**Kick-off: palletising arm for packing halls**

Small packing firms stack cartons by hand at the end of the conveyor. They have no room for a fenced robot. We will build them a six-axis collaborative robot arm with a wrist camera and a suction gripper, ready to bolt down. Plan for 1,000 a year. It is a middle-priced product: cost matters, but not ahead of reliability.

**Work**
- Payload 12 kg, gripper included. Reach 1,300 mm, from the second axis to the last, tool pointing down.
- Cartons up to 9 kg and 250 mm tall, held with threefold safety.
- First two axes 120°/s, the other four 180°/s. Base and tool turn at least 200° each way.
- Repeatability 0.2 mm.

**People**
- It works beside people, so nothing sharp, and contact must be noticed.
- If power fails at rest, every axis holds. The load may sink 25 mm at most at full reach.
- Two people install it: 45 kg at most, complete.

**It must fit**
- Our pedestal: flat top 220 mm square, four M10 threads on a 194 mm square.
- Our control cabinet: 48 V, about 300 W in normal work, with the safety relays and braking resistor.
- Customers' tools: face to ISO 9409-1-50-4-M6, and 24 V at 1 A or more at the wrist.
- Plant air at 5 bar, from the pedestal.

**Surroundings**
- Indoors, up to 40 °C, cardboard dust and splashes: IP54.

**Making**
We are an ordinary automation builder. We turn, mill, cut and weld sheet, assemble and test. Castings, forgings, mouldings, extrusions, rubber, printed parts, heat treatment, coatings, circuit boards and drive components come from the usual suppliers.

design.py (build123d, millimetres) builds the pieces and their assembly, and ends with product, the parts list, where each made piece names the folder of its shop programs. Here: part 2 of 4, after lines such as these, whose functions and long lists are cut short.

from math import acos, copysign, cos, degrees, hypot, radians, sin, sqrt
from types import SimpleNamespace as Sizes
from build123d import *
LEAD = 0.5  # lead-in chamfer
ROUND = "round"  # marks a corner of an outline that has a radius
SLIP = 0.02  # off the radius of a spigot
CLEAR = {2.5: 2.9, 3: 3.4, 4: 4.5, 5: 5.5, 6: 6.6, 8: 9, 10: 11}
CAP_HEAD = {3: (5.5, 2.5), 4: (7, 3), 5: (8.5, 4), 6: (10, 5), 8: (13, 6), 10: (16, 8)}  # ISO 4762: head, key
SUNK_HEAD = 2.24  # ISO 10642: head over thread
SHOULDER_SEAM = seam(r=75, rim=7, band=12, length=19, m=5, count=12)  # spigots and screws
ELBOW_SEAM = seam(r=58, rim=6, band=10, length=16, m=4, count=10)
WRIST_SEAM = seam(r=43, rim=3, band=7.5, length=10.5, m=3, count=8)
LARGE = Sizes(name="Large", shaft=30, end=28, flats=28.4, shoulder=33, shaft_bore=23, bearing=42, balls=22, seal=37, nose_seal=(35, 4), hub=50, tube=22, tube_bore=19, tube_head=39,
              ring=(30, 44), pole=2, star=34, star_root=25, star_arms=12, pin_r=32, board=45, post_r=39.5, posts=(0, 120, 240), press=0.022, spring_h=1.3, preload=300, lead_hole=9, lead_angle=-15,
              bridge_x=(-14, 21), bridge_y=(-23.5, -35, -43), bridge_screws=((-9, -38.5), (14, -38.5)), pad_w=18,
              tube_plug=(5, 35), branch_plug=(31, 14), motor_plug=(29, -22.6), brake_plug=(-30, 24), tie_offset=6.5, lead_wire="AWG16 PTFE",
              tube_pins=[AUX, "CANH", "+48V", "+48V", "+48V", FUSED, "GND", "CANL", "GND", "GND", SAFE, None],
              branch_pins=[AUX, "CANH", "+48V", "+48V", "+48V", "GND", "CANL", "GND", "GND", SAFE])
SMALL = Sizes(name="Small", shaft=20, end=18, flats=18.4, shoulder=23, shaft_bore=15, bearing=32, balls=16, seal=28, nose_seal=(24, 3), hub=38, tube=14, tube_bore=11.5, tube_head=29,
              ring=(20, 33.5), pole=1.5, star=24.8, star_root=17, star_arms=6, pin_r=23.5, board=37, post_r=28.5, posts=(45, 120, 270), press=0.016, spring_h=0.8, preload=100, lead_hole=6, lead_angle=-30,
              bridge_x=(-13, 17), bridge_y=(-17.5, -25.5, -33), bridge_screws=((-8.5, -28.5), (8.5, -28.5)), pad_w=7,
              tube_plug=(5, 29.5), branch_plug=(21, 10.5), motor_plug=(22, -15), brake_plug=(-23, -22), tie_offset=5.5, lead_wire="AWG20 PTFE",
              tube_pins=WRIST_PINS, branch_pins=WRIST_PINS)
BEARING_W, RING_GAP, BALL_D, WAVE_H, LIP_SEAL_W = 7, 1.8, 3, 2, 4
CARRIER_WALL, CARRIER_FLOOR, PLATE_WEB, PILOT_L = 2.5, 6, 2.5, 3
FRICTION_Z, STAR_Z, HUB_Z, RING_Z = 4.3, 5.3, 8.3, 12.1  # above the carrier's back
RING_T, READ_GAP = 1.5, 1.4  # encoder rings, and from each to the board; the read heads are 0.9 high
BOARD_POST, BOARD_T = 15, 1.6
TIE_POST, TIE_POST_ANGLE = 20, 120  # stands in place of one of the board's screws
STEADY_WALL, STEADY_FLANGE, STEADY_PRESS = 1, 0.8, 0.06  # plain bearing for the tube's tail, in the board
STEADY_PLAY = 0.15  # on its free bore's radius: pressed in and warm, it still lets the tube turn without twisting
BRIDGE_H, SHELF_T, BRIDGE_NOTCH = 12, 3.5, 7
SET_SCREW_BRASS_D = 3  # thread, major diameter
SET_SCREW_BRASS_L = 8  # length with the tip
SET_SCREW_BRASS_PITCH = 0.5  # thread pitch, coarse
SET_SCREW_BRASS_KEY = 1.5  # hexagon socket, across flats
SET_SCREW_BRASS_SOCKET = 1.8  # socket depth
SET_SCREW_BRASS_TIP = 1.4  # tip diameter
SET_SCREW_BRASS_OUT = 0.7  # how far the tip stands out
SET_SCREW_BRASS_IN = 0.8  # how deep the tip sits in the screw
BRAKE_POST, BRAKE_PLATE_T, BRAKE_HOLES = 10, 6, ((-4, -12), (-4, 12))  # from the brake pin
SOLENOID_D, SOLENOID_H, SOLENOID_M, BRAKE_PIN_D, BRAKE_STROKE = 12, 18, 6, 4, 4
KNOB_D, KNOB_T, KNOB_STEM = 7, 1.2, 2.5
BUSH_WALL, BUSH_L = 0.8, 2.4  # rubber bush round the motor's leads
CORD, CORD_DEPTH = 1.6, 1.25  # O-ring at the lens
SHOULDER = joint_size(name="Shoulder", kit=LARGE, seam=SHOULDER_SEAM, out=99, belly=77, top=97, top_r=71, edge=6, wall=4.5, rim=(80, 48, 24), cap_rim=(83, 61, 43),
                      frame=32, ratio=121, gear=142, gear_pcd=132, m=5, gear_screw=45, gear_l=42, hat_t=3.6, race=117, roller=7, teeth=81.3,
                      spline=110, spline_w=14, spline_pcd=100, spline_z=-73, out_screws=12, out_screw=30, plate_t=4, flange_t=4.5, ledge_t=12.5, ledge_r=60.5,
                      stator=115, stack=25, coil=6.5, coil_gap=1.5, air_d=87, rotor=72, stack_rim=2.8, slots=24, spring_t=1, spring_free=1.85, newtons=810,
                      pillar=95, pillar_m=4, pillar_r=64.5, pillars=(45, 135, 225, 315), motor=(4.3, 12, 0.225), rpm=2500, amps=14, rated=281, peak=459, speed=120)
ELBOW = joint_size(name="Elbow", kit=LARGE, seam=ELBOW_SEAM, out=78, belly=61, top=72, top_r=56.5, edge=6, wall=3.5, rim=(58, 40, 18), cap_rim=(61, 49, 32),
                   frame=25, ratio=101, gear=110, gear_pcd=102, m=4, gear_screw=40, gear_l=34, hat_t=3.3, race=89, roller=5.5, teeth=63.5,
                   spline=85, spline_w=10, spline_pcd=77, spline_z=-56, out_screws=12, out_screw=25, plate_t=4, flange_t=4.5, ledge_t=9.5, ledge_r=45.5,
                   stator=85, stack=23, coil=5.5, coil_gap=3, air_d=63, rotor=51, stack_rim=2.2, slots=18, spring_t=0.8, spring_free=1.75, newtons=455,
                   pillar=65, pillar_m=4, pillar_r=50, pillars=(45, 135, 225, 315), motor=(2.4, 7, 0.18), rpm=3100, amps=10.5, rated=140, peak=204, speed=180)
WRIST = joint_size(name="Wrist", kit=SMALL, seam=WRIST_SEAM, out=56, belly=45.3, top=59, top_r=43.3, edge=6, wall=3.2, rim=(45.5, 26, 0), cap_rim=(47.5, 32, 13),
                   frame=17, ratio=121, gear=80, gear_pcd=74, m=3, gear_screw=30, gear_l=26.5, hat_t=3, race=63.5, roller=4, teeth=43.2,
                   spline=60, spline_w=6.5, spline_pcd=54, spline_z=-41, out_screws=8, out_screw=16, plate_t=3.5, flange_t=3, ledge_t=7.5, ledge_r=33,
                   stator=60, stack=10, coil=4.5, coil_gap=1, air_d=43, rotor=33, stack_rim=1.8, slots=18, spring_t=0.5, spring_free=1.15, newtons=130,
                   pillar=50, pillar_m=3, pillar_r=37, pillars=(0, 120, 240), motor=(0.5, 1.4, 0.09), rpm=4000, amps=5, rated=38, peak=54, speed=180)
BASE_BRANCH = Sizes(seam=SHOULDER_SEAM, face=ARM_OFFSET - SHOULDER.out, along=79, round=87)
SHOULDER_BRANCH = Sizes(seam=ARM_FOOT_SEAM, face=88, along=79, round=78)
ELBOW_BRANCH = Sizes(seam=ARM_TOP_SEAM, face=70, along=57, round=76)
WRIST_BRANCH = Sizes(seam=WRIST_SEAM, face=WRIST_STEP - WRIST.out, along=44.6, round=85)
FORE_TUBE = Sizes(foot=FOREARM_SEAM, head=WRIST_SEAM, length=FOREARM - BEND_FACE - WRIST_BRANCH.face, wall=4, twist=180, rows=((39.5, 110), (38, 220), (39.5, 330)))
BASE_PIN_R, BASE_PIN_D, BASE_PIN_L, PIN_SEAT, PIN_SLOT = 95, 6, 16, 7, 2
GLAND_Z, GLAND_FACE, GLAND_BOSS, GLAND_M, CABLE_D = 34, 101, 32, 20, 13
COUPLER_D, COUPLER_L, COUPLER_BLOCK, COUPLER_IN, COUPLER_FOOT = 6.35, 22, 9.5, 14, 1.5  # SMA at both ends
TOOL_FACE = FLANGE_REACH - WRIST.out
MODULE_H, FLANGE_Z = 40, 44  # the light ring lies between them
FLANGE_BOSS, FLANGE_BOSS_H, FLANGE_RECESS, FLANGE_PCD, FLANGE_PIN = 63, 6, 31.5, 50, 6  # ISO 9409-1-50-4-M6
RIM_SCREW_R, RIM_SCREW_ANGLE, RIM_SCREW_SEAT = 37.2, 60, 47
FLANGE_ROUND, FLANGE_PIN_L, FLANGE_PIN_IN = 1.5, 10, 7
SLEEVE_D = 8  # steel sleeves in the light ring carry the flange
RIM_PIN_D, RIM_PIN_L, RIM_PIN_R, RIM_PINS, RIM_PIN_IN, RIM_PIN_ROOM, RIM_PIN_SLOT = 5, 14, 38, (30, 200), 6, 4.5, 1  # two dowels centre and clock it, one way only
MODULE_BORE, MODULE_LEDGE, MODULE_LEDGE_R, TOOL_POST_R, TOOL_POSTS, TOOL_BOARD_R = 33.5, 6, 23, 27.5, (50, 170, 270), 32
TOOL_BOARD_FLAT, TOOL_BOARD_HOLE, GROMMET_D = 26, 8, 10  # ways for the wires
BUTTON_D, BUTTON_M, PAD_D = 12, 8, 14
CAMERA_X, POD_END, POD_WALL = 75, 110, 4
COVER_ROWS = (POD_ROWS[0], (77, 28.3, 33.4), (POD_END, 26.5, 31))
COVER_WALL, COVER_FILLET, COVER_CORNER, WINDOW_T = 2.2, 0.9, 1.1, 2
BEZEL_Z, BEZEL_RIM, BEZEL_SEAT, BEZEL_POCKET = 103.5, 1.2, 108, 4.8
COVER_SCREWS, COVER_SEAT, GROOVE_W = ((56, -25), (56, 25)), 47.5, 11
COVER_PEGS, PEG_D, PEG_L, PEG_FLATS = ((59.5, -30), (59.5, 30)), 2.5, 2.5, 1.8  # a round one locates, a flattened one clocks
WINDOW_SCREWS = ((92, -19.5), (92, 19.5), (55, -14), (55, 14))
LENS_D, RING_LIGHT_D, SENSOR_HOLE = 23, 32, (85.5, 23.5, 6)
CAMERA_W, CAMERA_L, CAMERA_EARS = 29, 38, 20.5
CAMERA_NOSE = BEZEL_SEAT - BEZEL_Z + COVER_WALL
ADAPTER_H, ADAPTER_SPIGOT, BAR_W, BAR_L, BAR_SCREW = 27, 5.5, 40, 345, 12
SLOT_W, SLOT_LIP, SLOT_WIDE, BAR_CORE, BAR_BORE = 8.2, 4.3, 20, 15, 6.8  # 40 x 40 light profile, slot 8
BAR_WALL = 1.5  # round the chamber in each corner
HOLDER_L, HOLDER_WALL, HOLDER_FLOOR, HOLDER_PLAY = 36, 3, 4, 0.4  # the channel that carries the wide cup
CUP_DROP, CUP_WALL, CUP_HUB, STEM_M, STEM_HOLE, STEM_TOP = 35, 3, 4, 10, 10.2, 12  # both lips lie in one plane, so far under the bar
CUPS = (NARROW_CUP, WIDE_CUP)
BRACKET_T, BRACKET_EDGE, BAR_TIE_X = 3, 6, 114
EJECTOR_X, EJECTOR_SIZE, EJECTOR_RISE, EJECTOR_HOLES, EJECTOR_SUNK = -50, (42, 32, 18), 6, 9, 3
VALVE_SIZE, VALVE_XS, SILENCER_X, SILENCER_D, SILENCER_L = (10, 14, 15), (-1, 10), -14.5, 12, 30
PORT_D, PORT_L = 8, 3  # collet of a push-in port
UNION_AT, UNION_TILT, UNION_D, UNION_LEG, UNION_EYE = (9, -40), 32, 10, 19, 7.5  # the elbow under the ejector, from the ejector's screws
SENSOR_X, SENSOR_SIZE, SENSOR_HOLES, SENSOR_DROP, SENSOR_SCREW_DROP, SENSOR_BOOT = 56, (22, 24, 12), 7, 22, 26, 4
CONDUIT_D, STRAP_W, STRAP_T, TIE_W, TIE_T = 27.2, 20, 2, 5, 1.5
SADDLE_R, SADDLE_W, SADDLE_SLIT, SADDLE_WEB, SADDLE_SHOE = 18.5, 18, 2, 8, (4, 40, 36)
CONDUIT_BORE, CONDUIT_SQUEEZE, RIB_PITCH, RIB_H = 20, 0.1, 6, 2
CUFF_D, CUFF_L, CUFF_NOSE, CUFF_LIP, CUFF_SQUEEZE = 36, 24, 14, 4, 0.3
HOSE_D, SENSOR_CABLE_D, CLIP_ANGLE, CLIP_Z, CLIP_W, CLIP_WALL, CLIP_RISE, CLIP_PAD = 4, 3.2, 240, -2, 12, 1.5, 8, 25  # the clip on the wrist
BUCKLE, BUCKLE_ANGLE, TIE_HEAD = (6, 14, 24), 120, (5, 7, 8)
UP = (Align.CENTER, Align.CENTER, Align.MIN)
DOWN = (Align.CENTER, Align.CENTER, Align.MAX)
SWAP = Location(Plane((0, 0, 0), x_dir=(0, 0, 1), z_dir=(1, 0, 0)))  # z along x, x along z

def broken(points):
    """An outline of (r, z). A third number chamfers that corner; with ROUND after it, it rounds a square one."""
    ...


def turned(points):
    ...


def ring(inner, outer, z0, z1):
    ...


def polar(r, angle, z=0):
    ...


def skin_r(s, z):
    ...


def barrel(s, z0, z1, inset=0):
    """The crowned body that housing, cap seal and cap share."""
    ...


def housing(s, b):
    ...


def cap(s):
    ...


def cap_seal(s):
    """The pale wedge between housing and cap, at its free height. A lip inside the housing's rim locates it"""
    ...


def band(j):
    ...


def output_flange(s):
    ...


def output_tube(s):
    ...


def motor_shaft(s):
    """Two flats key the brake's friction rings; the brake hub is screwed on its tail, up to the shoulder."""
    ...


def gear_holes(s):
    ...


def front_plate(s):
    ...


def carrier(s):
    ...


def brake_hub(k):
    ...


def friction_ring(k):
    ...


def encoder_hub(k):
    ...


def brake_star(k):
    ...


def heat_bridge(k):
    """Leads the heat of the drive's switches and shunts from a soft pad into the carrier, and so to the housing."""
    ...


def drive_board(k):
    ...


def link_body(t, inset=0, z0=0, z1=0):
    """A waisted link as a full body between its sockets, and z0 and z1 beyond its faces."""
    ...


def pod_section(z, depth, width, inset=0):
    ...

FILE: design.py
def make_tool_board():
    with BuildPart() as part:
        with BuildSketch() as outline:
            Circle(TOOL_BOARD_R)
            with Locations((TOOL_BOARD_FLAT, 0)):
                Rectangle(20, 80, align=(Align.MIN, Align.CENTER), mode=Mode.SUBTRACT)
            fillet(outline.vertices(), 1)
            Circle(TOOL_BOARD_HOLE / 2, mode=Mode.SUBTRACT)
            with Locations(*[polar(TOOL_POST_R, a) for a in TOOL_POSTS]):
                Circle(3.2 / 2, mode=Mode.SUBTRACT)
        extrude(amount=BOARD_T)
    return part.part


def make_light_ring():
    """Bedded on both faces, with its sleeves, in neutral-curing silicone sealant."""
    r, bore, under = WRIST_SEAM.r, MODULE_BORE, MODULE_H - 2
    with BuildPart() as part:
        add(turned([(bore - 2.5, under), (bore - 0.6, under), (bore - 0.4, MODULE_H), (r, MODULE_H), (r - 0.1, FLANGE_Z), (bore - 2.7, FLANGE_Z)]))
        with Locations((0, 0, under)), PolarLocations(RIM_SCREW_R, 4, RIM_SCREW_ANGLE):
            Cone(SLEEVE_D / 2 + 0.4, SLEEVE_D / 2 + 0.25, FLANGE_Z - under, align=UP, mode=Mode.SUBTRACT)
        with Locations(*[polar(RIM_PIN_R, a, under) for a in RIM_PINS]):
            Cone(RIM_PIN_D / 2 + 0.4, RIM_PIN_D / 2 + 0.25, FLANGE_Z - under, align=UP, mode=Mode.SUBTRACT)
    return part.part


def tool_flange_outline():
    rim, pilot = TOOL_FACE - FLANGE_BOSS_H, MODULE_BORE - 2.8
    return [(0, FLANGE_Z - 1.5), (pilot, FLANGE_Z - 1.5, LEAD), (pilot, FLANGE_Z), (WRIST_SEAM.r, FLANGE_Z), (WRIST_SEAM.r, rim, FLANGE_ROUND, ROUND), (FLANGE_BOSS / 2, rim, FLANGE_ROUND, ROUND),
            (FLANGE_BOSS / 2, TOOL_FACE, LEAD), (FLANGE_RECESS / 2, TOOL_FACE, LEAD), (FLANGE_RECESS / 2, rim), (0, rim)]


def make_tool_flange():
    with BuildPart() as part:
        add(turned(tool_flange_outline()))
        with Locations((0, 0, TOOL_FACE)):
            with PolarLocations(FLANGE_PCD / 2, 4, 45):
                Cylinder(6 / 2, 11, align=DOWN, mode=Mode.SUBTRACT)
            with Locations((FLANGE_PCD / 2, 0)):
                CounterSinkHole(FLANGE_PIN / 2, FLANGE_PIN / 2 + LEAD, FLANGE_PIN_IN, 90)
        with BuildSketch(Plane.XY.offset(FLANGE_Z)):  # one dowel locates, the other clocks in a slot
            with Locations(polar(RIM_PIN_R, RIM_PINS[0])):
                Circle(RIM_PIN_D / 2)
            with Locations(polar(RIM_PIN_R, RIM_PINS[1])):
                SlotCenterToCenter(RIM_PIN_SLOT, RIM_PIN_D, rotation=sum(RIM_PINS) / 2 - 90)
        extrude(amount=RIM_PIN_ROOM, mode=Mode.SUBTRACT)
        with Locations((0, 0, RIM_SCREW_SEAT)), PolarLocations(RIM_SCREW_R, 4, RIM_SCREW_ANGLE):
            Cylinder(8 / 2, FLANGE_BOSS_H, align=UP, mode=Mode.SUBTRACT)
            Cylinder(CLEAR[4] / 2, FLANGE_BOSS_H, align=DOWN, mode=Mode.SUBTRACT)
    return part.part


def cover_grooves(z, wider=0):
    with BuildSketch(Plane.XY.offset(z)) as grooves:
        for x, y in COVER_SCREWS:
            SlotCenterPoint((x - 6, y * 1.3), (x, y), GROOVE_W + 2 * wider)
    return grooves.sketch


def cover_body(inset=0):
    with BuildPart() as grooves:
        extrude(cover_grooves(FLANGE_Z if inset else COVER_SEAT, inset), amount=POD_END, taper=-0.7)
        if not inset:
            fillet(grooves.edges().group_by(Axis.Z)[0], COVER_FILLET)
    with BuildPart() as part:
        add(Solid.make_loft([pod_section(*row, inset) for row in COVER_ROWS]))
        add(grooves.part, mode=Mode.SUBTRACT)
    return part.part


def cover_boss():
    """It hangs from the end wall, and takes a screw of the bezel."""
    with BuildPart() as boss:
        with BuildSketch(Plane.XZ) as outline:
            Polygon((0, -3), (2.2, -3), (2.4, 0), (4, 0), (4, 1), (0, 1), align=None)
            fillet(outline.vertices().sort_by_distance((2.4, 0))[0], COVER_FILLET)
        revolve(axis=Axis.Z)
    return boss.part


def cover_room():
    under = BEZEL_Z - COVER_WALL
    with BuildPart() as room:
        add(cover_body(COVER_WALL))
        split(bisect_by=Plane.XY.offset(under), keep=Keep.BOTTOM)
        fillet([edge for edge in room.edges() if edge.bounding_box().size.Z > GROOVE_W], COVER_CORNER)
        fillet(room.edges().group_by(Axis.Z)[-1], COVER_FILLET)
        with Locations((0, 0, under)), Locations(*WINDOW_SCREWS):
            add(cover_boss(), mode=Mode.SUBTRACT)
    return room.part


def cover_outside():
    """The cover as a full body, with its window, screw holes and pegs."""
    with BuildPart() as part:
        add(cover_body())
        split(bisect_by=Plane.XY.offset(BEZEL_Z), keep=Keep.BOTTOM)
        with Locations((0, 0, FLANGE_Z)), Locations(*COVER_SCREWS):
            Cylinder(CLEAR[3] / 2, COVER_SEAT - FLANGE_Z, align=UP, mode=Mode.SUBTRACT)
        with BuildSketch(Plane.XY.offset(FLANGE_Z)):
            with Locations(COVER_PEGS[0]):
                Circle(PEG_D / 2 - SLIP)
            with Locations(COVER_PEGS[1]):
                SlotOverall(PEG_D - 2 * SLIP, PEG_FLATS)
        extrude(amount=PEG_L, dir=(0, 0, -1), taper=2)
        with Locations((CAMERA_X, 0, BEZEL_Z)):
            Cylinder(RING_LIGHT_D / 2 + 0.2, COVER_WALL, align=DOWN, mode=Mode.SUBTRACT)
            with Locations((0, CAMERA_EARS), (0, -CAMERA_EARS)):
                CounterSinkHole(CLEAR[3] / 2, SUNK_HEAD * 3 / 2, COVER_WALL, 90)
        with Locations((0, 0, BEZEL_Z)), Locations(*WINDOW_SCREWS):
            Cylinder(1.7 / 2, COVER_WALL + 3, align=DOWN, mode=Mode.SUBTRACT)
    return part.part


def make_camera_cover():
    """Its rim is bedded in sealant on the end module"""
    with BuildPart() as part:
        add(cover_outside())
        add(cover_room(), mode=Mode.SUBTRACT)
    return part.part


def bezel_ears(z, wider=0):
    """They reach in from the rim, round the screws and the sensor's hole."""
    with BuildSketch(Plane.XY.offset(z)) as ears:
        for x, y, hole in [(x, y, BEZEL_POCKET) for x, y in WINDOW_SCREWS] + [SENSOR_HOLE]:
            SlotCenterPoint((x + copysign(5, x - CAMERA_X), y + copysign(5, y)), (x, y), hole + 2 * (BEZEL_RIM + wider))
    return ears.sketch


def window(play=0):
    with BuildPart() as part:
        with BuildSketch():
            add(Face(pod_section(0, *COVER_ROWS[-1][1:], BEZEL_RIM + play)))
            add(cover_grooves(0, 0.8 + BEZEL_RIM + play), mode=Mode.SUBTRACT)
            add(bezel_ears(0, play), mode=Mode.SUBTRACT)
        extrude(amount=WINDOW_T)
    return part.part


def bezel_room():
    with BuildPart() as room:
        add(cover_body(COVER_WALL))
        add(ring(0, 2 * CAMERA_X, BEZEL_Z, BEZEL_SEAT), mode=Mode.INTERSECT)
        extrude(bezel_ears(BEZEL_SEAT, 0.3), amount=BEZEL_Z - BEZEL_SEAT, taper=1, mode=Mode.SUBTRACT)
    return room.part


def make_camera_bezel():
    with BuildPart() as part:
        add(cover_body())
        split(bisect_by=Plane.XY.offset(BEZEL_Z), keep=Keep.TOP)
        add([bezel_room(), Pos(0, 0, BEZEL_SEAT) * window()], mode=Mode.SUBTRACT)
        for places, hole, floor in ((WINDOW_SCREWS, 2.5, BEZEL_Z), (WINDOW_SCREWS, BEZEL_POCKET, BEZEL_SEAT), ([SENSOR_HOLE[:2]], SENSOR_HOLE[2], BEZEL_Z)):
            with BuildSketch(Plane.XY.offset(floor)), Locations(*places):
                Circle(hole / 2)
            extrude(amount=POD_END - floor, taper=-1, mode=Mode.SUBTRACT)
    return part.part


def make_camera_front_plate():
    """The ring light's diffuser, bonded in the bezel."""
    with BuildPart() as part:
        add(window(0.15))
        with Locations((CAMERA_X, 0)):
            Hole(LENS_D / 2 + 0.2)
    return part.part


# ================================================================ gripper
def adapter_outline():
    """The spigot enters the flange before the pin does."""
    spigot = FLANGE_RECESS / 2 - 2 * SLIP
    return [(0, -ADAPTER_SPIGOT), (spigot, -ADAPTER_SPIGOT, 1), (spigot, 0), (FLANGE_BOSS / 2, 0, LEAD), (FLANGE_BOSS / 2, ADAPTER_H, LEAD), (0, ADAPTER_H)]


def make_gripper_adapter():
    with BuildPart() as part:
        add(turned(adapter_outline()))
        with Locations((0, 0, ADAPTER_H)):
            with PolarLocations(FLANGE_PCD / 2, 4, 45):
                CounterBoreHole(CLEAR[6] / 2, 10.5 / 2, 10)
            with PolarLocations(BAR_SCREW, 2, 90):
                Cylinder(6 / 2, 15, align=DOWN, mode=Mode.SUBTRACT)
        with Locations((FLANGE_PCD / 2, 0)):
            Cylinder(FLANGE_PIN / 2, FLANGE_PIN_IN, align=UP, mode=Mode.SUBTRACT)
    return part.part


def bar_section():
    """Outline of the slotted profile."""
    h, lip = BAR_W / 2, BAR_W / 2 - SLOT_LIP
    half = [(h, h - BAR_WALL), (h, SLOT_W / 2), (lip, SLOT_W / 2), (lip, SLOT_WIDE / 2), (lip - 4, SLOT_WIDE / 2), (BAR_CORE / 2, BAR_CORE / 2 - 2)]
    side = [(x, -y) for x, y in half] + half[::-1]
    return [(x * c - y * s, x * s + y * c) for c, s in ((1, 0), (0, 1), (-1, 0), (0, -1)) for x, y in side]


def bar_chambers():
    near, far = SLOT_WIDE / 2 + BAR_WALL, BAR_W / 2 - BAR_WALL
    return [broken([(sx * x, sy * y, 0.7) for x, y in ((near, near), (far, near), (far, far), (near, far))]) for sx in (-1, 1) for sy in (-1, 1)]


def bar_threads():
    """Size and place of the threads across the core, for ejector and sensor."""
    return [(m, y + side * pitch) for m, y, pitch in ((4, -EJECTOR_X, EJECTOR_HOLES), (3, -SENSOR_X, SENSOR_HOLES)) for side in (-1, 1)]


def make_gripper_bar():
    with BuildPart() as part:
        with BuildSketch(Plane.XZ):
            Polygon(*bar_section(), align=None)
            Circle(BAR_BORE / 2, mode=Mode.SUBTRACT)
            for chamber in bar_chambers():
                Polygon(*chamber, align=None, mode=Mode.SUBTRACT)
        extrude(amount=BAR_L / 2, both=True)
        with Locations((0, BAR_SCREW), (0, -BAR_SCREW)):
            Hole(CLEAR[6] / 2)
            with Locations((0, 0, BAR_W / 2)):  # the heads pass the lips and bear on the core
                Cylinder(CLEAR[10] / 2, SLOT_LIP, align=DOWN, mode=Mode.SUBTRACT)
        with Locations(*[(0, c.y) for c in CUPS]):
            Hole(STEM_HOLE / 2)
        for m, y in bar_threads():
            with Locations(Pos(0, y, 0) * SWAP):
                Hole(m / 2)
    return part.part


def holder_section():
    """(z, x), with z = 0 on the bar's lower face: a channel whose cheeks reach up both sides of the bar."""
    inner = (BAR_W + HOLDER_PLAY) / 2
    half = [(0, inner), (-BAR_W, inner, LEAD), (-BAR_W, inner + HOLDER_WALL, LEAD), (HOLDER_FLOOR, inner + HOLDER_WALL, 2)]
    return broken(half + [(z, -x, *edge) for z, x, *edge in half[::-1]])


def make_cup_holder():
    with BuildPart() as part:
        with BuildSketch(Plane.ZX):
            Polygon(*holder_section(), align=None)
        extrude(amount=HOLDER_L / 2, both=True)
        chamfer([edge for face in part.faces().filter_by(Plane.ZX) for edge in face.outer_wire().edges()], LEAD)
        Hole(STEM_HOLE / 2)
    return part.part


UNION_PLACE = Pos(UNION_AT) * Rot(0, 0, UNION_TILT)
UNION_SCREW = tuple((UNION_PLACE * Pos(UNION_EYE, UNION_EYE)).position)[:2]
EJECTOR_SCREWS = [(side * EJECTOR_HOLES, 0) for side in (-1, 1)]
BRACKET_SCREWS, SENSOR_SCREWS = [[(side * SENSOR_HOLES, y) for side in (-1, 1)] for y in (0, -SENSOR_SCREW_DROP)]


def make_ejector_bracket():
    """It bridges the bar's slot behind the ejector, and its tongue carries the union elbow."""
    half, (x, y), edge = EJECTOR_SIZE[0] / 2, UNION_SCREW, BAR_W / 2 - 1
    with BuildPart() as part:
        with BuildSketch() as outline:
            Polygon((-half, edge), (-half, -edge), (x - BRACKET_EDGE, -edge), (x - BRACKET_EDGE, y - BRACKET_EDGE), (half, y - BRACKET_EDGE), (half, edge), align=None)
            fillet(outline.vertices(), BRACKET_T)
            with Locations(*EJECTOR_SCREWS):
                Circle(CLEAR[4] / 2, mode=Mode.SUBTRACT)
            with Locations(UNION_SCREW):
                Circle(3 / 2, mode=Mode.SUBTRACT)
        extrude(amount=BRACKET_T)
        chamfer([rim for face in part.faces().filter_by(Plane.XY) for rim in face.outer_wire().edges()], LEAD)
    return part.part


def make_sensor_bracket():
    with BuildPart() as part:
        with BuildSketch():
            with Locations((0, -SENSOR_SCREW_DROP / 2)):
                RectangleRounded(2 * (SENSOR_HOLES + BRACKET_EDGE), SENSOR_SCREW_DROP + 2 * BRACKET_EDGE, BRACKET_T)
            with Locations(*BRACKET_SCREWS):
                Circle(CLEAR[3] / 2, mode=Mode.SUBTRACT)
            with Locations(*SENSOR_SCREWS):
                Circle(3 / 2, mode=Mode.SUBTRACT)
        extrude(amount=BRACKET_T)
        chamfer([rim for face in part.faces().filter_by(Plane.XY) for rim in face.outer_wire().edges()], LEAD)
    return part.part


# ================================================================ saddles of the conduit: z along the link, x out to the conduit
def conduit_seat(h):
    return Pos(h.out, 0, 0) * Rot(h.skew, 0, 0) * Rot(0, h.rise, 0)


def conduit_way(h, width):
    """The bore that grips the conduit, flared at both mouths."""
    grip, half = CONDUIT_D / 2 - CONDUIT_SQUEEZE, width / 2
    side = [(grip, half / 2), (grip + 1, half), (grip + 1, width), (0, width)]
    return conduit_seat(h) * turned([(r, -z) for r, z in side[::-1]] + side)


def conduit_saddle(h):
    """It stands the conduit off the forearm. The tie over its ball draws the slit shut on the conduit, and the shoe onto the arm."""
    thick, wide, long = SADDLE_SHOE
    with BuildPart() as ball:
        Sphere(SADDLE_R)
        Cylinder(SADDLE_R + 1, SADDLE_W, mode=Mode.INTERSECT)
        Box(2 * SADDLE_R, SADDLE_SLIT, 2 * SADDLE_R, align=(Align.MIN, Align.CENTER, Align.CENTER), mode=Mode.SUBTRACT)
    with BuildPart() as part:
        Cylinder(h.r + thick, long)
        Box(h.out, wide, long, align=(Align.MIN, Align.CENTER, Align.CENTER), mode=Mode.INTERSECT)
        with BuildSketch():
            Polygon((h.r - 2 * thick, -wide / 2), (h.out - 2 * thick, -SADDLE_W / 2), (h.out - 2 * thick, SADDLE_W / 2), (h.r - 2 * thick, wide / 2), align=None)
        extrude(amount=SADDLE_WEB / 2, both=True)
        add(conduit_seat(h) * ball.part)
        add([conduit_way(h, SADDLE_W), Pos(0, 0, -h.z) * link_body(FORE_TUBE).rotate(Axis.Z, 180)], mode=Mode.SUBTRACT)
    return part.part


# ================================================================ bought: gear, motor, bearings and brake
def raceway(s, r, play=0):
    middle, half = (s.ring_z + s.gear_back - s.hat_t) / 2, s.roller * 0.6 + play
    edge = half - (r - s.race / 2)
    return [(r, middle - edge), (s.race / 2 + half, middle), (r, middle + edge)]


def roller_outer_ring(s):
    bore, back = s.race / 2 + 0.3, s.gear_back - s.hat_t
    with BuildPart() as part:
        add(turned([(bore, s.ring_z), *raceway(s, bore, 0.05), (bore, back), (s.gear / 2, back), (s.gear / 2, s.ring_z)]))
        add(gear_holes(s), mode=Mode.SUBTRACT)
    return part.part


def roller_inner_ring(s):
    face, back, rim = s.spline_z + s.spline_w, s.gear_back - s.hat_t - 0.5, s.race / 2 - 0.3
    with BuildPart() as part:
        add(turned([(s.teeth / 2 + 1.5, face), (rim, face), *raceway(s, rim), (rim, back), (s.teeth / 2 + 1.5, back)]))
        with Locations((0, 0, face)), PolarLocations(s.spline_pcd / 2, s.out_screws):
            Cylinder(s.m / 2, 11, align=UP, mode=Mode.SUBTRACT)
    return part.part


def circular_spline(s):
    with BuildPart() as part:
        add(turned([(s.teeth / 2 + 0.05, s.spline_z), (s.spline / 2, s.spline_z, LEAD), (s.spline / 2, s.spline_z + s.spline_w), (s.teeth / 2 + 0.05, s.spline_z + s.spline_w)]))
        with Locations((0, 0, s.spline_z)), PolarLocations(s.spline_pcd / 2, s.out_screws):
            Cylinder(CLEAR[s.m] / 2, s.spline_w, align=UP, mode=Mode.SUBTRACT)
    return part.part


def flexspline(s):
    r, wall, brim, back = s.teeth / 2 - 0.05, 0.6, s.race / 2 + 1, s.gear_back
    with BuildPart() as part:
        add(turned([(r - wall, s.spline_z + 0.5), (r, s.spline_z + 0.5), (r, back - 1 - wall, 0.6), (brim, back - 1 - wall), (brim, back - s.hat_t), (s.gear / 2, back - s.hat_t),
                    (s.gear / 2, back, 0.3), (brim, back), (brim, back - 1), (r - wall, back - 1, 0.9)]))
        add(gear_holes(s), mode=Mode.SUBTRACT)
    return part.part


def wave_generator(s):
    face, back, ball, track = s.spline_z + 0.5, s.spline_z + s.spline_w, 0.07 * s.teeth, 0.41 * s.teeth
    middle = (face + back) / 2
    with BuildPart() as part:
        add(turned([(s.kit.end / 2, face), (s.teeth / 2 - 0.7, face), (s.teeth / 2 - 0.7, back), (s.kit.end / 2, back, 0.3)]))
        add(ring(track - 0.4 * ball, track + 0.4 * ball, face, middle + 0.2), mode=Mode.SUBTRACT)
        with Locations((0, 0, middle)), PolarLocations(track, 15):
            Sphere(ball / 2)
    return part.part


def stator_stack(s):
    with BuildPart() as part:
        with BuildSketch(Plane.XY.offset(s.stack_z)):
            Circle(s.stator / 2)
            Circle(s.air_d / 2, mode=Mode.SUBTRACT)
            with PolarLocations(s.air_d / 2, s.slots):
                Rectangle(2.4, 1.2, mode=Mode.SUBTRACT)
        extrude(amount=s.stack)
    return part.part


def windings(s):
    inner, outer = s.air_d / 2 + 1.3, s.stator / 2 - s.stack_rim
    with BuildPart() as part:
        for root, tip in ((s.stack_z, s.stack_z - s.coil), (s.stack_z + s.stack, s.stack_z + s.stack + s.coil)):
            add(turned([(inner, root), (outer, root), (outer, tip, 1), (inner, tip, 1)]))
            with Locations((0, 0, tip)), PolarLocations((inner + outer) / 2, s.slots):
                Box(outer - inner + 2, 1, 1.5 * s.coil, mode=Mode.SUBTRACT)
    return part.part


def rotor(s):
    outer = s.air_d / 2 - 0.6
    with BuildPart() as part:
        add(turned([(s.rotor / 2, s.stack_z - 2, LEAD), (outer, s.stack_z - 2), (outer, s.stack_z + s.stack + 2), (s.rotor / 2, s.stack_z + s.stack + 2)]))
        with Locations((0, 0, s.stack_z + s.stack / 2)), PolarLocations(outer, s.slots * 7 // 12 * 2):  # between the magnets
            Box(4, 0.5, s.stack + 4, mode=Mode.SUBTRACT)
    return part.part


def ball_circle(k):
    return (k.shaft + k.bearing) / 2


def bearing_ring(k, bore, outer):
    with BuildPart() as part:
        with BuildSketch(Plane.XZ):
            with Locations(((bore + outer) / 4, BEARING_W / 2)):
                Rectangle((outer - bore) / 2, BEARING_W)
            chamfer(vertices(), BEARING_W * 0.04)
            with Locations((ball_circle(k) / 2, BEARING_W / 2)):
                Circle(BALL_D * 0.52, mode=Mode.SUBTRACT)
        revolve(axis=Axis.Z)
    return part.part


def bearing_inner(k):
    return bearing_ring(k, k.shaft, ball_circle(k) - RING_GAP)


def bearing_outer(k):
    return bearing_ring(k, ball_circle(k) + RING_GAP, k.bearing)


def bearing_balls(k):
    """In their cage."""
    with BuildPart() as part:
        with BuildSketch(Plane.XZ), Locations((ball_circle(k) / 2, BEARING_W / 2 + BALL_D * 0.2)):
            Rectangle(BALL_D * 0.35, BALL_D * 0.8)
        revolve(axis=Axis.Z)
        with Locations((0, 0, BEARING_W / 2)), PolarLocations(ball_circle(k) / 2, k.balls):
            Sphere(BALL_D / 2)
    return part.part


def wave_washer(k):
    """Outweighs the wave generator's thrust."""
    return ring(k.bearing / 2 - 2.8, k.bearing / 2 - 0.4, 0, WAVE_H)


def lip_seal(shaft, bore, width):
    """Open toward the grease at z = 0."""
    lip, skin, back = shaft / 2, bore / 2, width - 1
    return turned([(lip, 0.3 * width), (lip + 1, 0.2 * width), (lip + 1.6, back), (skin - 1, back), (skin - 1, 0), (skin, 0, LEAD), (skin, width), (lip + 0.6, width)])


def lead_grommet(k):
    hole = k.lead_hole / 2
    return turned([(hole - BUSH_WALL, -BUSH_L), (hole + 0.15, -BUSH_L, 0.4), (hole + 0.15, 0), (hole + 1, 0), (hole + 1, BUSH_WALL), (hole - BUSH_WALL, BUSH_WALL, 0.6)])


def o_ring(bore):
    with BuildPart() as part:
        Torus((bore + CORD) / 2, CORD / 2)
    return part.part


def output_seal(s):
    return lip_seal(2 * (s.mouth - LIP_SEAL_W), 2 * s.mouth, LIP_SEAL_W)


def tube_bush(k):
    bore, skin = k.tube / 2 + STEADY_PLAY, k.tube / 2 + STEADY_WALL + STEADY_PRESS
    return turned([(bore, -BOARD_T, 0.3), (skin, -BOARD_T, 0.3), (skin, 0), (skin + 1, 0), (skin + 1, STEADY_FLANGE), (bore, STEADY_FLANGE)])


def thermal_pad(k):
    """The board's switches and shunts press a third of its thickness into it."""
    with BuildPart() as part, Locations((k.bridge_x[0], k.bridge_y[0], BRIDGE_H)):
        Box(k.bridge_x[1] - k.bridge_x[0], k.pad_w, BOARD_POST - BRIDGE_H, align=(Align.MIN, Align.MAX, Align.MIN))
    return part.part


def disc_spring(s):
    """As fitted: the shoulders of the shaft set its height."""
    inner, outer, high = s.kit.shaft / 2 + 0.2, s.kit.ring[1] / 2 - 1.5, s.kit.spring_h
    return turned([(inner, 0), (inner + 0.5, 0), (outer, high - s.spring_t), (outer, high), (outer - 0.5, high), (inner, s.spring_t)])


def spacer_height(k):
    return CARRIER_FLOOR - BEARING_W + FRICTION_Z - k.spring_h


def spring_spacer(k):
    """Between the rear bearing's inner ring and the disc spring."""
    return ring(k.shaft / 2 + 0.05, k.shoulder / 2 + 0.5, 0, spacer_height(k))


def encoder_ring(k):
    """Two tracks of fine poles on a steel back. Their field dies away within one pole's width, so that neither head reads the other's ring through the board."""
    return turned([(k.ring[0] / 2, 0, 0.3), (k.ring[1] / 2, 0), (k.ring[1] / 2, RING_T), (k.ring[0] / 2, RING_T, 0.3)])


def make_brake_solenoid():
    guide, room, stem = BRAKE_PIN_D / 2 + 0.03, 3.1, KNOB_STEM / 2 + 0.1
    return turned([(guide, -BRAKE_PLATE_T), (SOLENOID_M / 2, -BRAKE_PLATE_T), (SOLENOID_M / 2, 0), (SOLENOID_D / 2, 0), (SOLENOID_D / 2, SOLENOID_H, LEAD), (stem, SOLENOID_H),
                   (stem, 12), (room, 12), (room, 2), (guide, 2)])


def make_brake_pin():
    """Drawn pulled in; the solenoid's own spring drops it between the star's arms. With the cap off, its knob frees the joint by hand."""
    tip, knob = STAR_Z - LEAD + BRAKE_STROKE - BRAKE_POST - BRAKE_PLATE_T, SOLENOID_H + BRAKE_STROKE + 0.5
    return turned([(0, tip), (BRAKE_PIN_D / 2, tip, LEAD), (BRAKE_PIN_D / 2, 2 + BRAKE_STROKE), (3, 2 + BRAKE_STROKE), (3, 12), (KNOB_STEM / 2, 12),
                   (KNOB_STEM / 2, knob), (KNOB_D / 2, knob, LEAD), (KNOB_D / 2, knob + KNOB_T), (0, knob + KNOB_T)])


# ================================================================ bought: fasteners
def keyed(outline, key, top, deep):
    with BuildPart() as part:
        add(turned(outline))
        with BuildSketch(Plane.XY.offset(top)):
            RegularPolygon(key / 2, 6, major_radius=False)
        extrude(amount=-deep, mode=Mode.SUBTRACT)
    return part.part


def cap_screw(m, length):
    head, key = CAP_HEAD[m]
    return keyed([(0, -length), (m / 2, -length), (m / 2, 0), (head / 2, 0), (head / 2, m, m / 10), (0, m)], key, m, 0.55 * m)


def sunk_screw(m, length):
    head = SUNK_HEAD * m / 2
    return keyed([(0, -length), (m / 2, -length), (m / 2, m / 2 - head), (head, 0), (0, 0)], m / 2 + 0.5, 0, 0.44 * m)


def make_set_screw_brass_screw():
    up = (Align.CENTER, Align.CENTER, Align.MIN)
    with BuildPart() as screw:
        with Locations((0, 0, SET_SCREW_BRASS_OUT)):
            Cylinder(SET_SCREW_BRASS_D / 2, SET_SCREW_BRASS_L - SET_SCREW_BRASS_OUT, align=up)
        chamfer(screw.edges().filter_by(GeomType.CIRCLE), 0.6 * SET_SCREW_BRASS_PITCH)
        with Locations((0, 0, SET_SCREW_BRASS_OUT)):
            Cylinder(SET_SCREW_BRASS_TIP / 2, SET_SCREW_BRASS_IN, align=up, mode=Mode.SUBTRACT)
        with BuildSketch(Plane.XY.offset(SET_SCREW_BRASS_L)):
            RegularPolygon(SET_SCREW_BRASS_KEY / 2, 6, major_radius=False)
        extrude(amount=-SET_SCREW_BRASS_SOCKET, mode=Mode.SUBTRACT)
    return screw.part


def make_set_screw_brass_tip():
    with BuildPart() as tip:
        Cylinder(SET_SCREW_BRASS_TIP / 2, SET_SCREW_BRASS_OUT + SET_SCREW_BRASS_IN, align=(Align.CENTER, Align.CENTER, Align.MIN))
        chamfer(tip.edges().sort_by(Axis.Z)[0], 0.08 * SET_SCREW_BRASS_TIP)
    return tip.part


def make_bezel_screw():
    return keyed([(0, -9.5), (0.3, -9.5), (1.1, -7.8), (1.1, 0), (2.1, 0), (2.1, 1.8, 0.7), (0, 1.8)], 1.7, 1.8, 1)


def standoff(m, length):
    """Goes in with thread lock, as the solenoids do."""
    with BuildPart() as part:
        with BuildSketch():
            RegularPolygon(CAP_HEAD[m][0] / 2, 6, major_radius=False, rotation=30)
        extrude(amount=length)
        Cylinder(m / 2, 2 * m, align=DOWN)
        with Locations((0, 0, length)):
            Cylinder(m / 2, 2 * m + 1, align=DOWN, mode=Mode.SUBTRACT)
    return part.part


def dowel(d, length):
    """m6 in a hole of H7; drawn at its nominal size"""
    return turned([(0, 0), (d / 2, 0, LEAD), (d / 2, length, LEAD), (0, length)])


def hexagon_part(outline, flats, z0, z1, bore=0):
    with BuildPart() as part:
        with BuildSketch(Plane.XY.offset(z0)):
            RegularPolygon(flats / 2, 6, major_radius=False)
        extrude(amount=z1 - z0)
        if outline:
            add(turned(outline))
        if bore:
            Hole(bore / 2)
    return part.part


# ================================================================ bought: fittings, camera, gripper, dress pack
def make_cable_gland():
    return hexagon_part([(0, -9), (GLAND_M / 2, -9), (GLAND_M / 2, 1), (11, 1), (11, 9), (13.5, 9), (13.5, 26, 4), (0, 26)], 26, 0, 6, CABLE_D)


COUPLER_MOUTHS = [Pos(-COUPLER_IN, 0, COUPLER_BLOCK / 2) * Rot(turn, 0, 0) * Pos(0, 0, COUPLER_L / 2) for turn in (-90, 90)]


def make_coax_coupler():
    with BuildPart() as part:
        with BuildSketch():
            SlotCenterPoint((-COUPLER_IN / 2, 0), (0, 0), COUPLER_BLOCK - 1)
            Circle(CLEAR[4] / 2, mode=Mode.SUBTRACT)
        extrude(amount=COUPLER_FOOT)
        with Locations((-COUPLER_IN, 0)):
            Box(COUPLER_BLOCK, COUPLER_BLOCK, COUPLER_BLOCK, align=UP)
        with Locations(COUPLER_MOUTHS[0]):
            Cylinder(COUPLER_D / 2, COUPLER_L, align=DOWN)
    return part.part


def make_tool_grommet():
    bore, neck, lip = 3.2 / 2, TOOL_BOARD_HOLE / 2, GROMMET_D / 2
    return turned([(bore, -2, LEAD), (lip, -2, 1.2), (lip, 0), (neck, 0), (neck, BOARD_T), (lip, BOARD_T), (lip, BOARD_T + 2, LEAD), (bore, BOARD_T + 2, LEAD)])


def make_tool_socket():
    return hexagon_part([(0, -10), (BUTTON_M / 2, -10), (BUTTON_M / 2, 1), (0, 1)], 11, 0, 3)


def make_button():
    return turned([(0, -9), (BUTTON_M / 2, -9), (BUTTON_M / 2, 0), (BUTTON_D / 2, 0), (BUTTON_D / 2, 1.8, LEAD), (4.5, 1.8), (4.5, 1), (4.2, 1), (4.2, 2, 0.4), (0, 2)])

def make_camera():
    """z = 0 lies against the cover's end wall."""
    with BuildPart() as part:
        Box(CAMERA_W, CAMERA_W, CAMERA_L, align=DOWN)
        with BuildSketch():
            SlotCenterToCenter(2 * CAMERA_EARS, 8, rotation=90)
            Circle(RING_LIGHT_D / 2)
            with Locations((0, CAMERA_EARS), (0, -CAMERA_EARS)):
                Circle(3 / 2, mode=Mode.SUBTRACT)
        extrude(amount=-6)
        Cylinder(RING_LIGHT_D / 2, CAMERA_NOSE - CORD_DEPTH, align=UP)
        add(ring(LENS_D / 2 - 3, LENS_D / 2, 0, CAMERA_NOSE + WINDOW_T))
    return part.part


def make_camera_lens():
    return ring(0, LENS_D / 2 - 3, CAMERA_NOSE - CORD_DEPTH, CAMERA_NOSE + 1)


def cup_stem(c):
    """z = 0 on the bar's lower face; the push-in fitting stands above the bar, and the back plate steadies the rubber."""
    top, neck, cone, rim, hub = -BAR_W - STEM_TOP, c.neck / 2, c.back_z - 9, c.back / 2 - 7, STEM_M / 2 + CUP_WALL
    dish = [(rim, c.back_z), (rim, c.back_z - c.dish), (hub, c.back_z - c.dish), (hub, c.back_z)]
    return hexagon_part([(0, top), (STEM_M / 2, top, LEAD), (STEM_M / 2, c.seat + 1), (neck, c.seat + 1), (neck, cone), (c.back / 2 - 1.5 * c.cone, cone), (c.back / 2, cone + c.cone),
                         (c.back / 2, c.back_z), *dish, (STEM_M / 2, c.back_z), (STEM_M / 2, c.back_z + CUP_HUB), (0, c.back_z + CUP_HUB)], c.flats, c.seat, c.seat + 6, HOSE_D)


def suction_cup(c):
    lip, high, floor = c.d / 2, CUP_DROP - c.back_z, c.back_z + CUP_HUB
    fold = [(lip - 3, floor), (lip - 6, c.back_z + 0.6 * high), (lip, CUP_DROP - LEAD)]
    with BuildPart() as part:
        with BuildSketch(Plane.XZ):
            with BuildLine():
                outside = Spline((lip - 6, c.back_z), *fold)
                inside = Spline(*[(r - CUP_WALL, z) for r, z in fold[:2]], (lip - CUP_WALL / 2, CUP_DROP))
                Polyline(outside @ 1, (lip, CUP_DROP), inside @ 1)
                Polyline(inside @ 0, (STEM_M / 2, floor), (STEM_M / 2, c.back_z), outside @ 0)
            make_face()
        revolve(axis=Axis.Z)
    return part.part


def on_side(x, y, z, heading):
    """A place on the narrow side of a unit, its z pointing outward."""
    return Pos(x, y, z) * Rot(0, 0, heading) * SWAP


EJECTOR_TOP = EJECTOR_RISE + EJECTOR_SIZE[1] / 2
EJECTOR_PORTS = {"air": on_side(EJECTOR_SIZE[0] / 2, 14, 12, 0), "Wide": on_side(-EJECTOR_SIZE[0] / 2, 14, 9, 180), "Narrow": on_side(-4, EJECTOR_TOP - EJECTOR_SIZE[1], UNION_D / 2, -90)}
EJECTOR_LEAD = on_side(VALVE_XS[0], EJECTOR_TOP + VALVE_SIZE[1], EJECTOR_SIZE[2] / 2, 90)
UNION_MOUTHS = [on_side(*polar(UNION_LEG, a, UNION_D / 2), a) for a in (90, 0)]
SENSOR_LEAD = on_side(0, SENSOR_SIZE[1] / 2 - SENSOR_DROP, SENSOR_SIZE[2] / 2, 90)


def make_vacuum_ejector():
    with BuildPart() as part:
        with BuildSketch(), Locations((0, EJECTOR_RISE)):
            RectangleRounded(*EJECTOR_SIZE[:2], 3)
        extrude(amount=EJECTOR_SIZE[2])
        fillet(part.edges().group_by(Axis.Z)[-1], 1.5)
        with Locations(*EJECTOR_PORTS.values()):
            add(turned([(HOSE_D / 2, 0), (PORT_D / 2 - 1, 0), (PORT_D / 2 - 1, PORT_L - 1.5), (PORT_D / 2, PORT_L - 1.5), (PORT_D / 2, PORT_L), (HOSE_D / 2, PORT_L)]))
        with Locations((0, 0, EJECTOR_SIZE[2])):
            with Locations(*EJECTOR_SCREWS):
                CounterBoreHole(CLEAR[4] / 2, 4, EJECTOR_SUNK)
            with Locations((-6, EJECTOR_TOP - 9)):  # display and keys of the vacuum switch
                Box(20, 9, 1.2, mode=Mode.SUBTRACT)
            with Locations((9, EJECTOR_TOP - 9), (15, EJECTOR_TOP - 9)):
                Cylinder(2, 1.6)
    return part.part


def make_ejector_valves():
    """Supply and blow-off, side by side on one foot."""
    with BuildPart() as part:
        with Locations(*[(x, EJECTOR_TOP, EJECTOR_SIZE[2] / 2) for x in VALVE_XS]):
            Box(*VALVE_SIZE, align=(Align.CENTER, Align.MIN, Align.CENTER))
        fillet(part.edges().filter_by(Axis.Y), 1.5)
        with Locations((sum(VALVE_XS) / 2, EJECTOR_TOP, EJECTOR_SIZE[2] / 2)):
            Box(VALVE_SIZE[0], 3, VALVE_SIZE[2], align=(Align.CENTER, Align.MIN, Align.CENTER))
    return part.part


def make_ejector_silencer():
    with BuildPart() as part, Locations(on_side(SILENCER_X, EJECTOR_TOP, EJECTOR_SIZE[2] / 2, 90)):
        add(turned([(0, 0), (3.5, 0), (3.5, 3), (SILENCER_D / 2, 3, 1), (SILENCER_D / 2, SILENCER_L, 3, ROUND), (0, SILENCER_L)]))
    return part.part


def make_union_elbow():
    """It lies on z = 0, its legs along x and y, with an eye for one screw between them."""
    r, neck, bore = UNION_D / 2, PORT_D / 2 - 1, 1.5
    leg = turned([(0, -UNION_LEG), (r - 1, -UNION_LEG), (r - 1, 5 - UNION_LEG), (r, 7 - UNION_LEG), (r, -PORT_L), (neck, -PORT_L), (neck, -1.5), (PORT_D / 2, -1.5), (PORT_D / 2, 0), (0, 0)])
    with BuildPart() as part:
        Cylinder(r + 0.5, UNION_D, align=UP)
        fillet(part.edges().filter_by(GeomType.CIRCLE), 2)
        with Locations((UNION_EYE, UNION_EYE)):
            Cylinder(4, UNION_D, align=UP)
        with Locations(*UNION_MOUTHS):
            add(leg)
            Cylinder(bore, UNION_LEG, align=DOWN, mode=Mode.SUBTRACT)
        with Locations((0, 0, r)):
            Sphere(bore + 0.5, mode=Mode.SUBTRACT)
        with Locations((UNION_EYE, UNION_EYE)):
            Hole(CLEAR[3] / 2)
    return part.part


def make_work_sensor():
    with BuildPart() as part:
        with BuildSketch(), Locations((0, -SENSOR_DROP)):
            RectangleRounded(*SENSOR_SIZE[:2], 3)
        extrude(amount=SENSOR_SIZE[2])
        fillet(part.edges().group_by(Axis.Z)[-1], 1)
        with Locations(SENSOR_LEAD):
            Cone(3.5, 2.5, SENSOR_BOOT, align=UP)
        with Locations(*SENSOR_SCREWS):
            Hole(CLEAR[3] / 2)
        with Locations((-4, 6 - SENSOR_DROP, SENSOR_SIZE[2])):  # trimmer of its range
            Cylinder(2.5, 1.6)
            Box(5, 0.8, 1, align=UP, mode=Mode.SUBTRACT)
    return part.part


def make_sensor_lens():
    with BuildPart() as part:
        with BuildSketch(Plane(on_side(0, -SENSOR_DROP - SENSOR_SIZE[1] / 2, SENSOR_SIZE[2] / 2, -90))):
            SlotOverall(15, 8, rotation=90)
        extrude(amount=1)
    return part.part


def make_sensor_lamp():
    with BuildPart() as part:
        with BuildSketch(Plane.XY.offset(SENSOR_SIZE[2])), Locations((6, 4 - SENSOR_DROP)):
            SlotOverall(7, 4)
        extrude(amount=0.8)
    return part.part


def make_bar_end_cap():
    with BuildPart() as part:
        with BuildSketch():
            RectangleRounded(BAR_W, BAR_W, 3)
        extrude(amount=3)
        Cylinder(BAR_BORE / 2 + 0.04, 8, align=DOWN)
    return part.part


def along_tail(t, length):
    return Pos(t.bow, 0, 0) * Rot(0, degrees(length / t.bow), 0) * Pos(-t.bow, 0, 0)


def conduit_tail(t):
    """An end of the one conduit, from its last holder on: no joint bends it, and its own stiffness carries the cuff. Its bore is smooth"""
    crest, length = CONDUIT_D / 2, t.length + CUFF_L / 2
    flank = [(crest - RIB_H - LEAD, 0.45 * RIB_PITCH), (crest, 0.15 * RIB_PITCH)]
    rib = turned([(r, -z) for r, z in flank] + flank[::-1])
    with BuildPart() as part:
        with BuildSketch():
            Circle(crest - RIB_H)
            Circle(CONDUIT_BORE / 2, mode=Mode.SUBTRACT)
        revolve(axis=Axis((t.bow, 0, 0), (0, 1, 0)), revolution_arc=degrees(length / t.bow))
        add([along_tail(t, (k + 0.5) * RIB_PITCH) * rib for k in range(int(length / RIB_PITCH))])
    return part.part


def make_conduit_cuff():
    """It is pushed over the conduit's last four ribs, and its lip closes round the lines."""
    grip, half, lines = CONDUIT_D / 2 - CUFF_SQUEEZE, CUFF_L / 2, (HOSE_D + SENSOR_CABLE_D) / 2
    tip = half + CUFF_NOSE
    return turned([(grip, -half, 1), (CUFF_D / 2, -half, 3, ROUND), (CUFF_D / 2, tip, CUFF_NOSE - 2, ROUND), (lines, tip), (lines, tip - CUFF_LIP), (grip, half + 2)])


def strap(h):
    """A band round the link, with a loop that grips the conduit."""
    grip = CONDUIT_D / 2
    with BuildPart() as part:
        Cylinder(h.r + STRAP_T, STRAP_W)
        with PolarLocations(h.r + BUCKLE[0] / 2, 1, BUCKLE_ANGLE):
            Box(*BUCKLE)
        with BuildSketch(Plane(conduit_seat(h))):
            Circle(grip + STRAP_T)
            Rectangle(h.out - h.r + 2 * STRAP_T, CONDUIT_D, align=(Align.MAX, Align.CENTER))
        extrude(amount=STRAP_W / 2, both=True)
        add(conduit_way(h, STRAP_W), mode=Mode.SUBTRACT)
        Cylinder(h.r, 3 * STRAP_W, mode=Mode.SUBTRACT)
    return part.part


def taut_outline(h, wider=0):
    """Round the link and the saddle's ball, and straight between them."""
    large, small, turn = h.r + wider, SADDLE_R + wider, degrees(acos((h.r - SADDLE_R) / h.out))
    with BuildSketch() as outline:
        with BuildLine():
            arm, ball = CenterArc((0, 0), large, turn, 360 - 2 * turn), CenterArc((h.out, 0), small, -turn, 2 * turn)
            Line(arm @ 1, ball @ 0)
            Line(ball @ 1, arm @ 0)
        make_face()
    return outline.sketch


def cable_tie(h):
    with BuildPart() as part:
        with BuildSketch():
            add(taut_outline(h, TIE_T))
            add(taut_outline(h), mode=Mode.SUBTRACT)
        extrude(amount=TIE_W / 2, both=True)
        with PolarLocations(h.r + (TIE_T + TIE_HEAD[0]) / 2, 1, BUCKLE_ANGLE):
            Box(*TIE_HEAD)
    return part.part


CLIP_PLACE = Rot(0, 0, CLIP_ANGLE) * Pos(skin_r(WRIST, CLIP_Z) + CLIP_RISE, 0, CLIP_Z) * Rot(0, 180, 0)


def make_hose_clip():
    grip = (HOSE_D + SENSOR_CABLE_D) / 2
    with BuildPart() as part:
        with BuildSketch():
            Circle(grip + CLIP_WALL)
            with Locations((grip + 1, 0)):
                Rectangle(CLIP_RISE, 2 * grip, align=(Align.MIN, Align.CENTER))
            Circle(grip, mode=Mode.SUBTRACT)
        extrude(amount=CLIP_W / 2, both=True)
        with Locations((CLIP_RISE - CLIP_WALL, 0)):
            Box(CLIP_RISE, CLIP_PAD, CLIP_PAD, align=(Align.MIN, Align.CENTER, Align.CENTER))
        add(CLIP_PLACE.inverse() * barrel(WRIST, WRIST.front, WRIST.top), mode=Mode.SUBTRACT)
    return part.part


# ================================================================ the pieces that come in sizes
def make_base_pin():
    return dowel(BASE_PIN_D, BASE_PIN_L)


def make_base_washer():
    return ring(10.5 / 2, 20 / 2, 0, 2)


def make_base_bolt():
    return cap_screw(10, 35)


def make_base_joint_housing():
    return housing(SHOULDER, BASE_BRANCH)


def make_shoulder_housing():
    return housing(SHOULDER, SHOULDER_BRANCH)


def make_shoulder_cap():
    return cap(SHOULDER)


def make_shoulder_cap_seal():
    return cap_seal(SHOULDER)


def make_shoulder_band():
    return band(SHOULDER_SEAM)


def make_shoulder_output_flange():
    return output_flange(SHOULDER)


def make_shoulder_output_tube():
    return output_tube(SHOULDER)


def make_shoulder_stator_carrier():
    return carrier(SHOULDER)


def make_shoulder_front_plate():
    return front_plate(SHOULDER)


def make_shoulder_motor_shaft():
    return motor_shaft(SHOULDER)


def make_shoulder_crossed_roller_outer_ring():
    return roller_outer_ring(SHOULDER)


def make_shoulder_crossed_roller_inner_ring():
    return roller_inner_ring(SHOULDER)


def make_shoulder_flexspline():
    return flexspline(SHOULDER)


def make_shoulder_circular_spline():
    return circular_spline(SHOULDER)


def make_shoulder_wave_generator():
    return wave_generator(SHOULDER)


def make_shoulder_motor_stator():
    return stator_stack(SHOULDER)


def make_shoulder_motor_windings():
    return windings(SHOULDER)


def make_shoulder_motor_rotor():
    return rotor(SHOULDER)


def make_shoulder_output_seal():
    return output_seal(SHOULDER)


def make_shoulder_brake_disc_spring():
    return disc_spring(SHOULDER)


def make_shoulder_gear_screw():
    return cap_screw(SHOULDER.m, SHOULDER.gear_screw)


def make_shoulder_output_screw():
    return cap_screw(SHOULDER.m, SHOULDER.out_screw)


def make_shoulder_cap_standoff():
    return standoff(SHOULDER.pillar_m, SHOULDER.pillar)


def make_elbow_housing():
    return housing(ELBOW, ELBOW_BRANCH)


def make_elbow_cap():
    return cap(ELBOW)


def make_elbow_cap_seal():
    return cap_seal(ELBOW)


def make_elbow_band():
    return band(ELBOW_SEAM)


def make_elbow_output_flange():
    return output_flange(ELBOW)


def make_elbow_output_tube():
    return output_tube(ELBOW)


def make_elbow_stator_carrier():
    return carrier(ELBOW)


def make_elbow_front_plate():
    return front_plate(ELBOW)


def make_elbow_motor_shaft():
    return motor_shaft(ELBOW)


def make_elbow_crossed_roller_outer_ring():
    return roller_outer_ring(ELBOW)


def make_elbow_crossed_roller_inner_ring():
    return roller_inner_ring(ELBOW)


def make_elbow_flexspline():
    return flexspline(ELBOW)


def make_elbow_circular_spline():
    return circular_spline(ELBOW)


def make_elbow_wave_generator():
    return wave_generator(ELBOW)


def make_elbow_motor_stator():
    return stator_stack(ELBOW)


def make_elbow_motor_windings():
    return windings(ELBOW)


def make_elbow_motor_rotor():
    return rotor(ELBOW)


def make_elbow_output_seal():
    return output_seal(ELBOW)


def make_elbow_brake_disc_spring():
    return disc_spring(ELBOW)


def make_elbow_gear_screw():
    return cap_screw(ELBOW.m, ELBOW.gear_screw)


def make_elbow_output_screw():
    return cap_screw(ELBOW.m, ELBOW.out_screw)


def make_elbow_cap_standoff():
    return standoff(ELBOW.pillar_m, ELBOW.pillar)


def make_wrist_housing():
    return housing(WRIST, WRIST_BRANCH)


def make_wrist_cap():
    return cap(WRIST)


def make_wrist_cap_seal():
    return cap_seal(WRIST)


def make_wrist_band():
    return band(WRIST_SEAM)


def make_wrist_output_flange():
    return output_flange(WRIST)


def make_wrist_output_tube():
    return output_tube(WRIST)


def make_wrist_stator_carrier():
    return carrier(WRIST)


def make_wrist_front_plate():
    return front_plate(WRIST)


def make_wrist_motor_shaft():
    return motor_shaft(WRIST)


def make_wrist_crossed_roller_outer_ring():
    return roller_outer_ring(WRIST)


def make_wrist_crossed_roller_inner_ring():
    return roller_inner_ring(WRIST)


def make_wrist_flexspline():
    return flexspline(WRIST)


def make_wrist_circular_spline():
    return circular_spline(WRIST)


def make_wrist_wave_generator():
    return wave_generator(WRIST)


def make_wrist_motor_stator():
    return stator_stack(WRIST)


def make_wrist_motor_windings():
    return windings(WRIST)


def make_wrist_motor_rotor():
    return rotor(WRIST)


def make_wrist_output_seal():
    return output_seal(WRIST)


def make_wrist_brake_disc_spring():
    return disc_spring(WRIST)


def make_wrist_gear_screw():
    return cap_screw(WRIST.m, WRIST.gear_screw)


def make_wrist_output_screw():
    return cap_screw(WRIST.m, WRIST.out_screw)


def make_wrist_cap_standoff():
    return standoff(WRIST.pillar_m, WRIST.pillar)


def make_large_brake_hub():
    return brake_hub(LARGE)


def make_large_encoder_hub():
    return encoder_hub(LARGE)


def make_large_brake_star():
    return brake_star(LARGE)


def make_large_drive_board():
    return drive_board(LARGE)


def make_large_bearing_outer_ring():
    return bearing_outer(LARGE)


def make_large_bearing_inner_ring():
    return bearing_inner(LARGE)


def make_large_bearing_balls():
    return bearing_balls(LARGE)


def make_large_wave_washer():
    return wave_washer(LARGE)


def make_large_lip_seal():
    return lip_seal(LARGE.shaft, LARGE.seal, LIP_SEAL_W)


def make_large_lead_grommet():
    return lead_grommet(LARGE)


def make_large_brake_friction_ring():
    return friction_ring(LARGE)


def make_large_encoder_ring():
    return encoder_ring(LARGE)


def make_large_nose_seal():
    return lip_seal(LARGE.end, *LARGE.nose_seal)


def make_large_spring_spacer():
    return spring_spacer(LARGE)


def make_large_tube_bush():
    return tube_bush(LARGE)


def make_large_heat_bridge():
    return heat_bridge(LARGE)


def make_large_thermal_pad():
    return thermal_pad(LARGE)


def make_small_brake_hub():
    return brake_hub(SMALL)


def make_small_encoder_hub():
    return encoder_hub(SMALL)


def make_small_brake_star():
    return brake_star(SMALL)


def make_small_drive_board():
    return drive_board(SMALL)


def make_small_bearing_outer_ring():
    return bearing_outer(SMALL)


def make_small_bearing_inner_ring():
    return bearing_inner(SMALL)


def make_small_bearing_balls():
    return bearing_balls(SMALL)


def make_small_wave_washer():
    return wave_washer(SMALL)


def make_small_lip_seal():
    return lip_seal(SMALL.shaft, SMALL.seal, LIP_SEAL_W)


def make_small_lead_grommet():
    return lead_grommet(SMALL)


def make_small_brake_friction_ring():
    return friction_ring(SMALL)


def make_small_encoder_ring():
    return encoder_ring(SMALL)


def make_small_nose_seal():
    return lip_seal(SMALL.end, *SMALL.nose_seal)


def make_small_spring_spacer():
    return spring_spacer(SMALL)


def make_small_tube_bush():
    return tube_bush(SMALL)


def make_small_heat_bridge():
    return heat_bridge(SMALL)


def make_small_thermal_pad():
    return thermal_pad(SMALL)


def make_brake_standoff():
    return standoff(3, BRAKE_POST)


def make_board_standoff():
    return standoff(3, BOARD_POST)


def make_tie_post():
    return standoff(3, TIE_POST)


def make_m3_screw():
    return cap_screw(3, 8)


def make_short_m3_screw():
    return cap_screw(3, 6)


def make_brake_screw():
    return cap_screw(3, 12)


def make_bridge_screw():
    return sunk_screw(3, 16)


def make_earth_screw():
    return cap_screw(4, 8)


def make_coupler_screw():
    return cap_screw(4, 8)


def make_m3_cap_screw():
    return cap_screw(3, 8)


def make_m4_cap_screw():
    return cap_screw(4, 10)


def make_m3_seam_screw():
    return sunk_screw(WRIST_SEAM.m, WRIST_SEAM.screw)


def make_m4_seam_screw():
    return sunk_screw(ELBOW_SEAM.m, ELBOW_SEAM.screw)


def make_m5_seam_screw():
    return sunk_screw(SHOULDER_SEAM.m, SHOULDER_SEAM.screw)
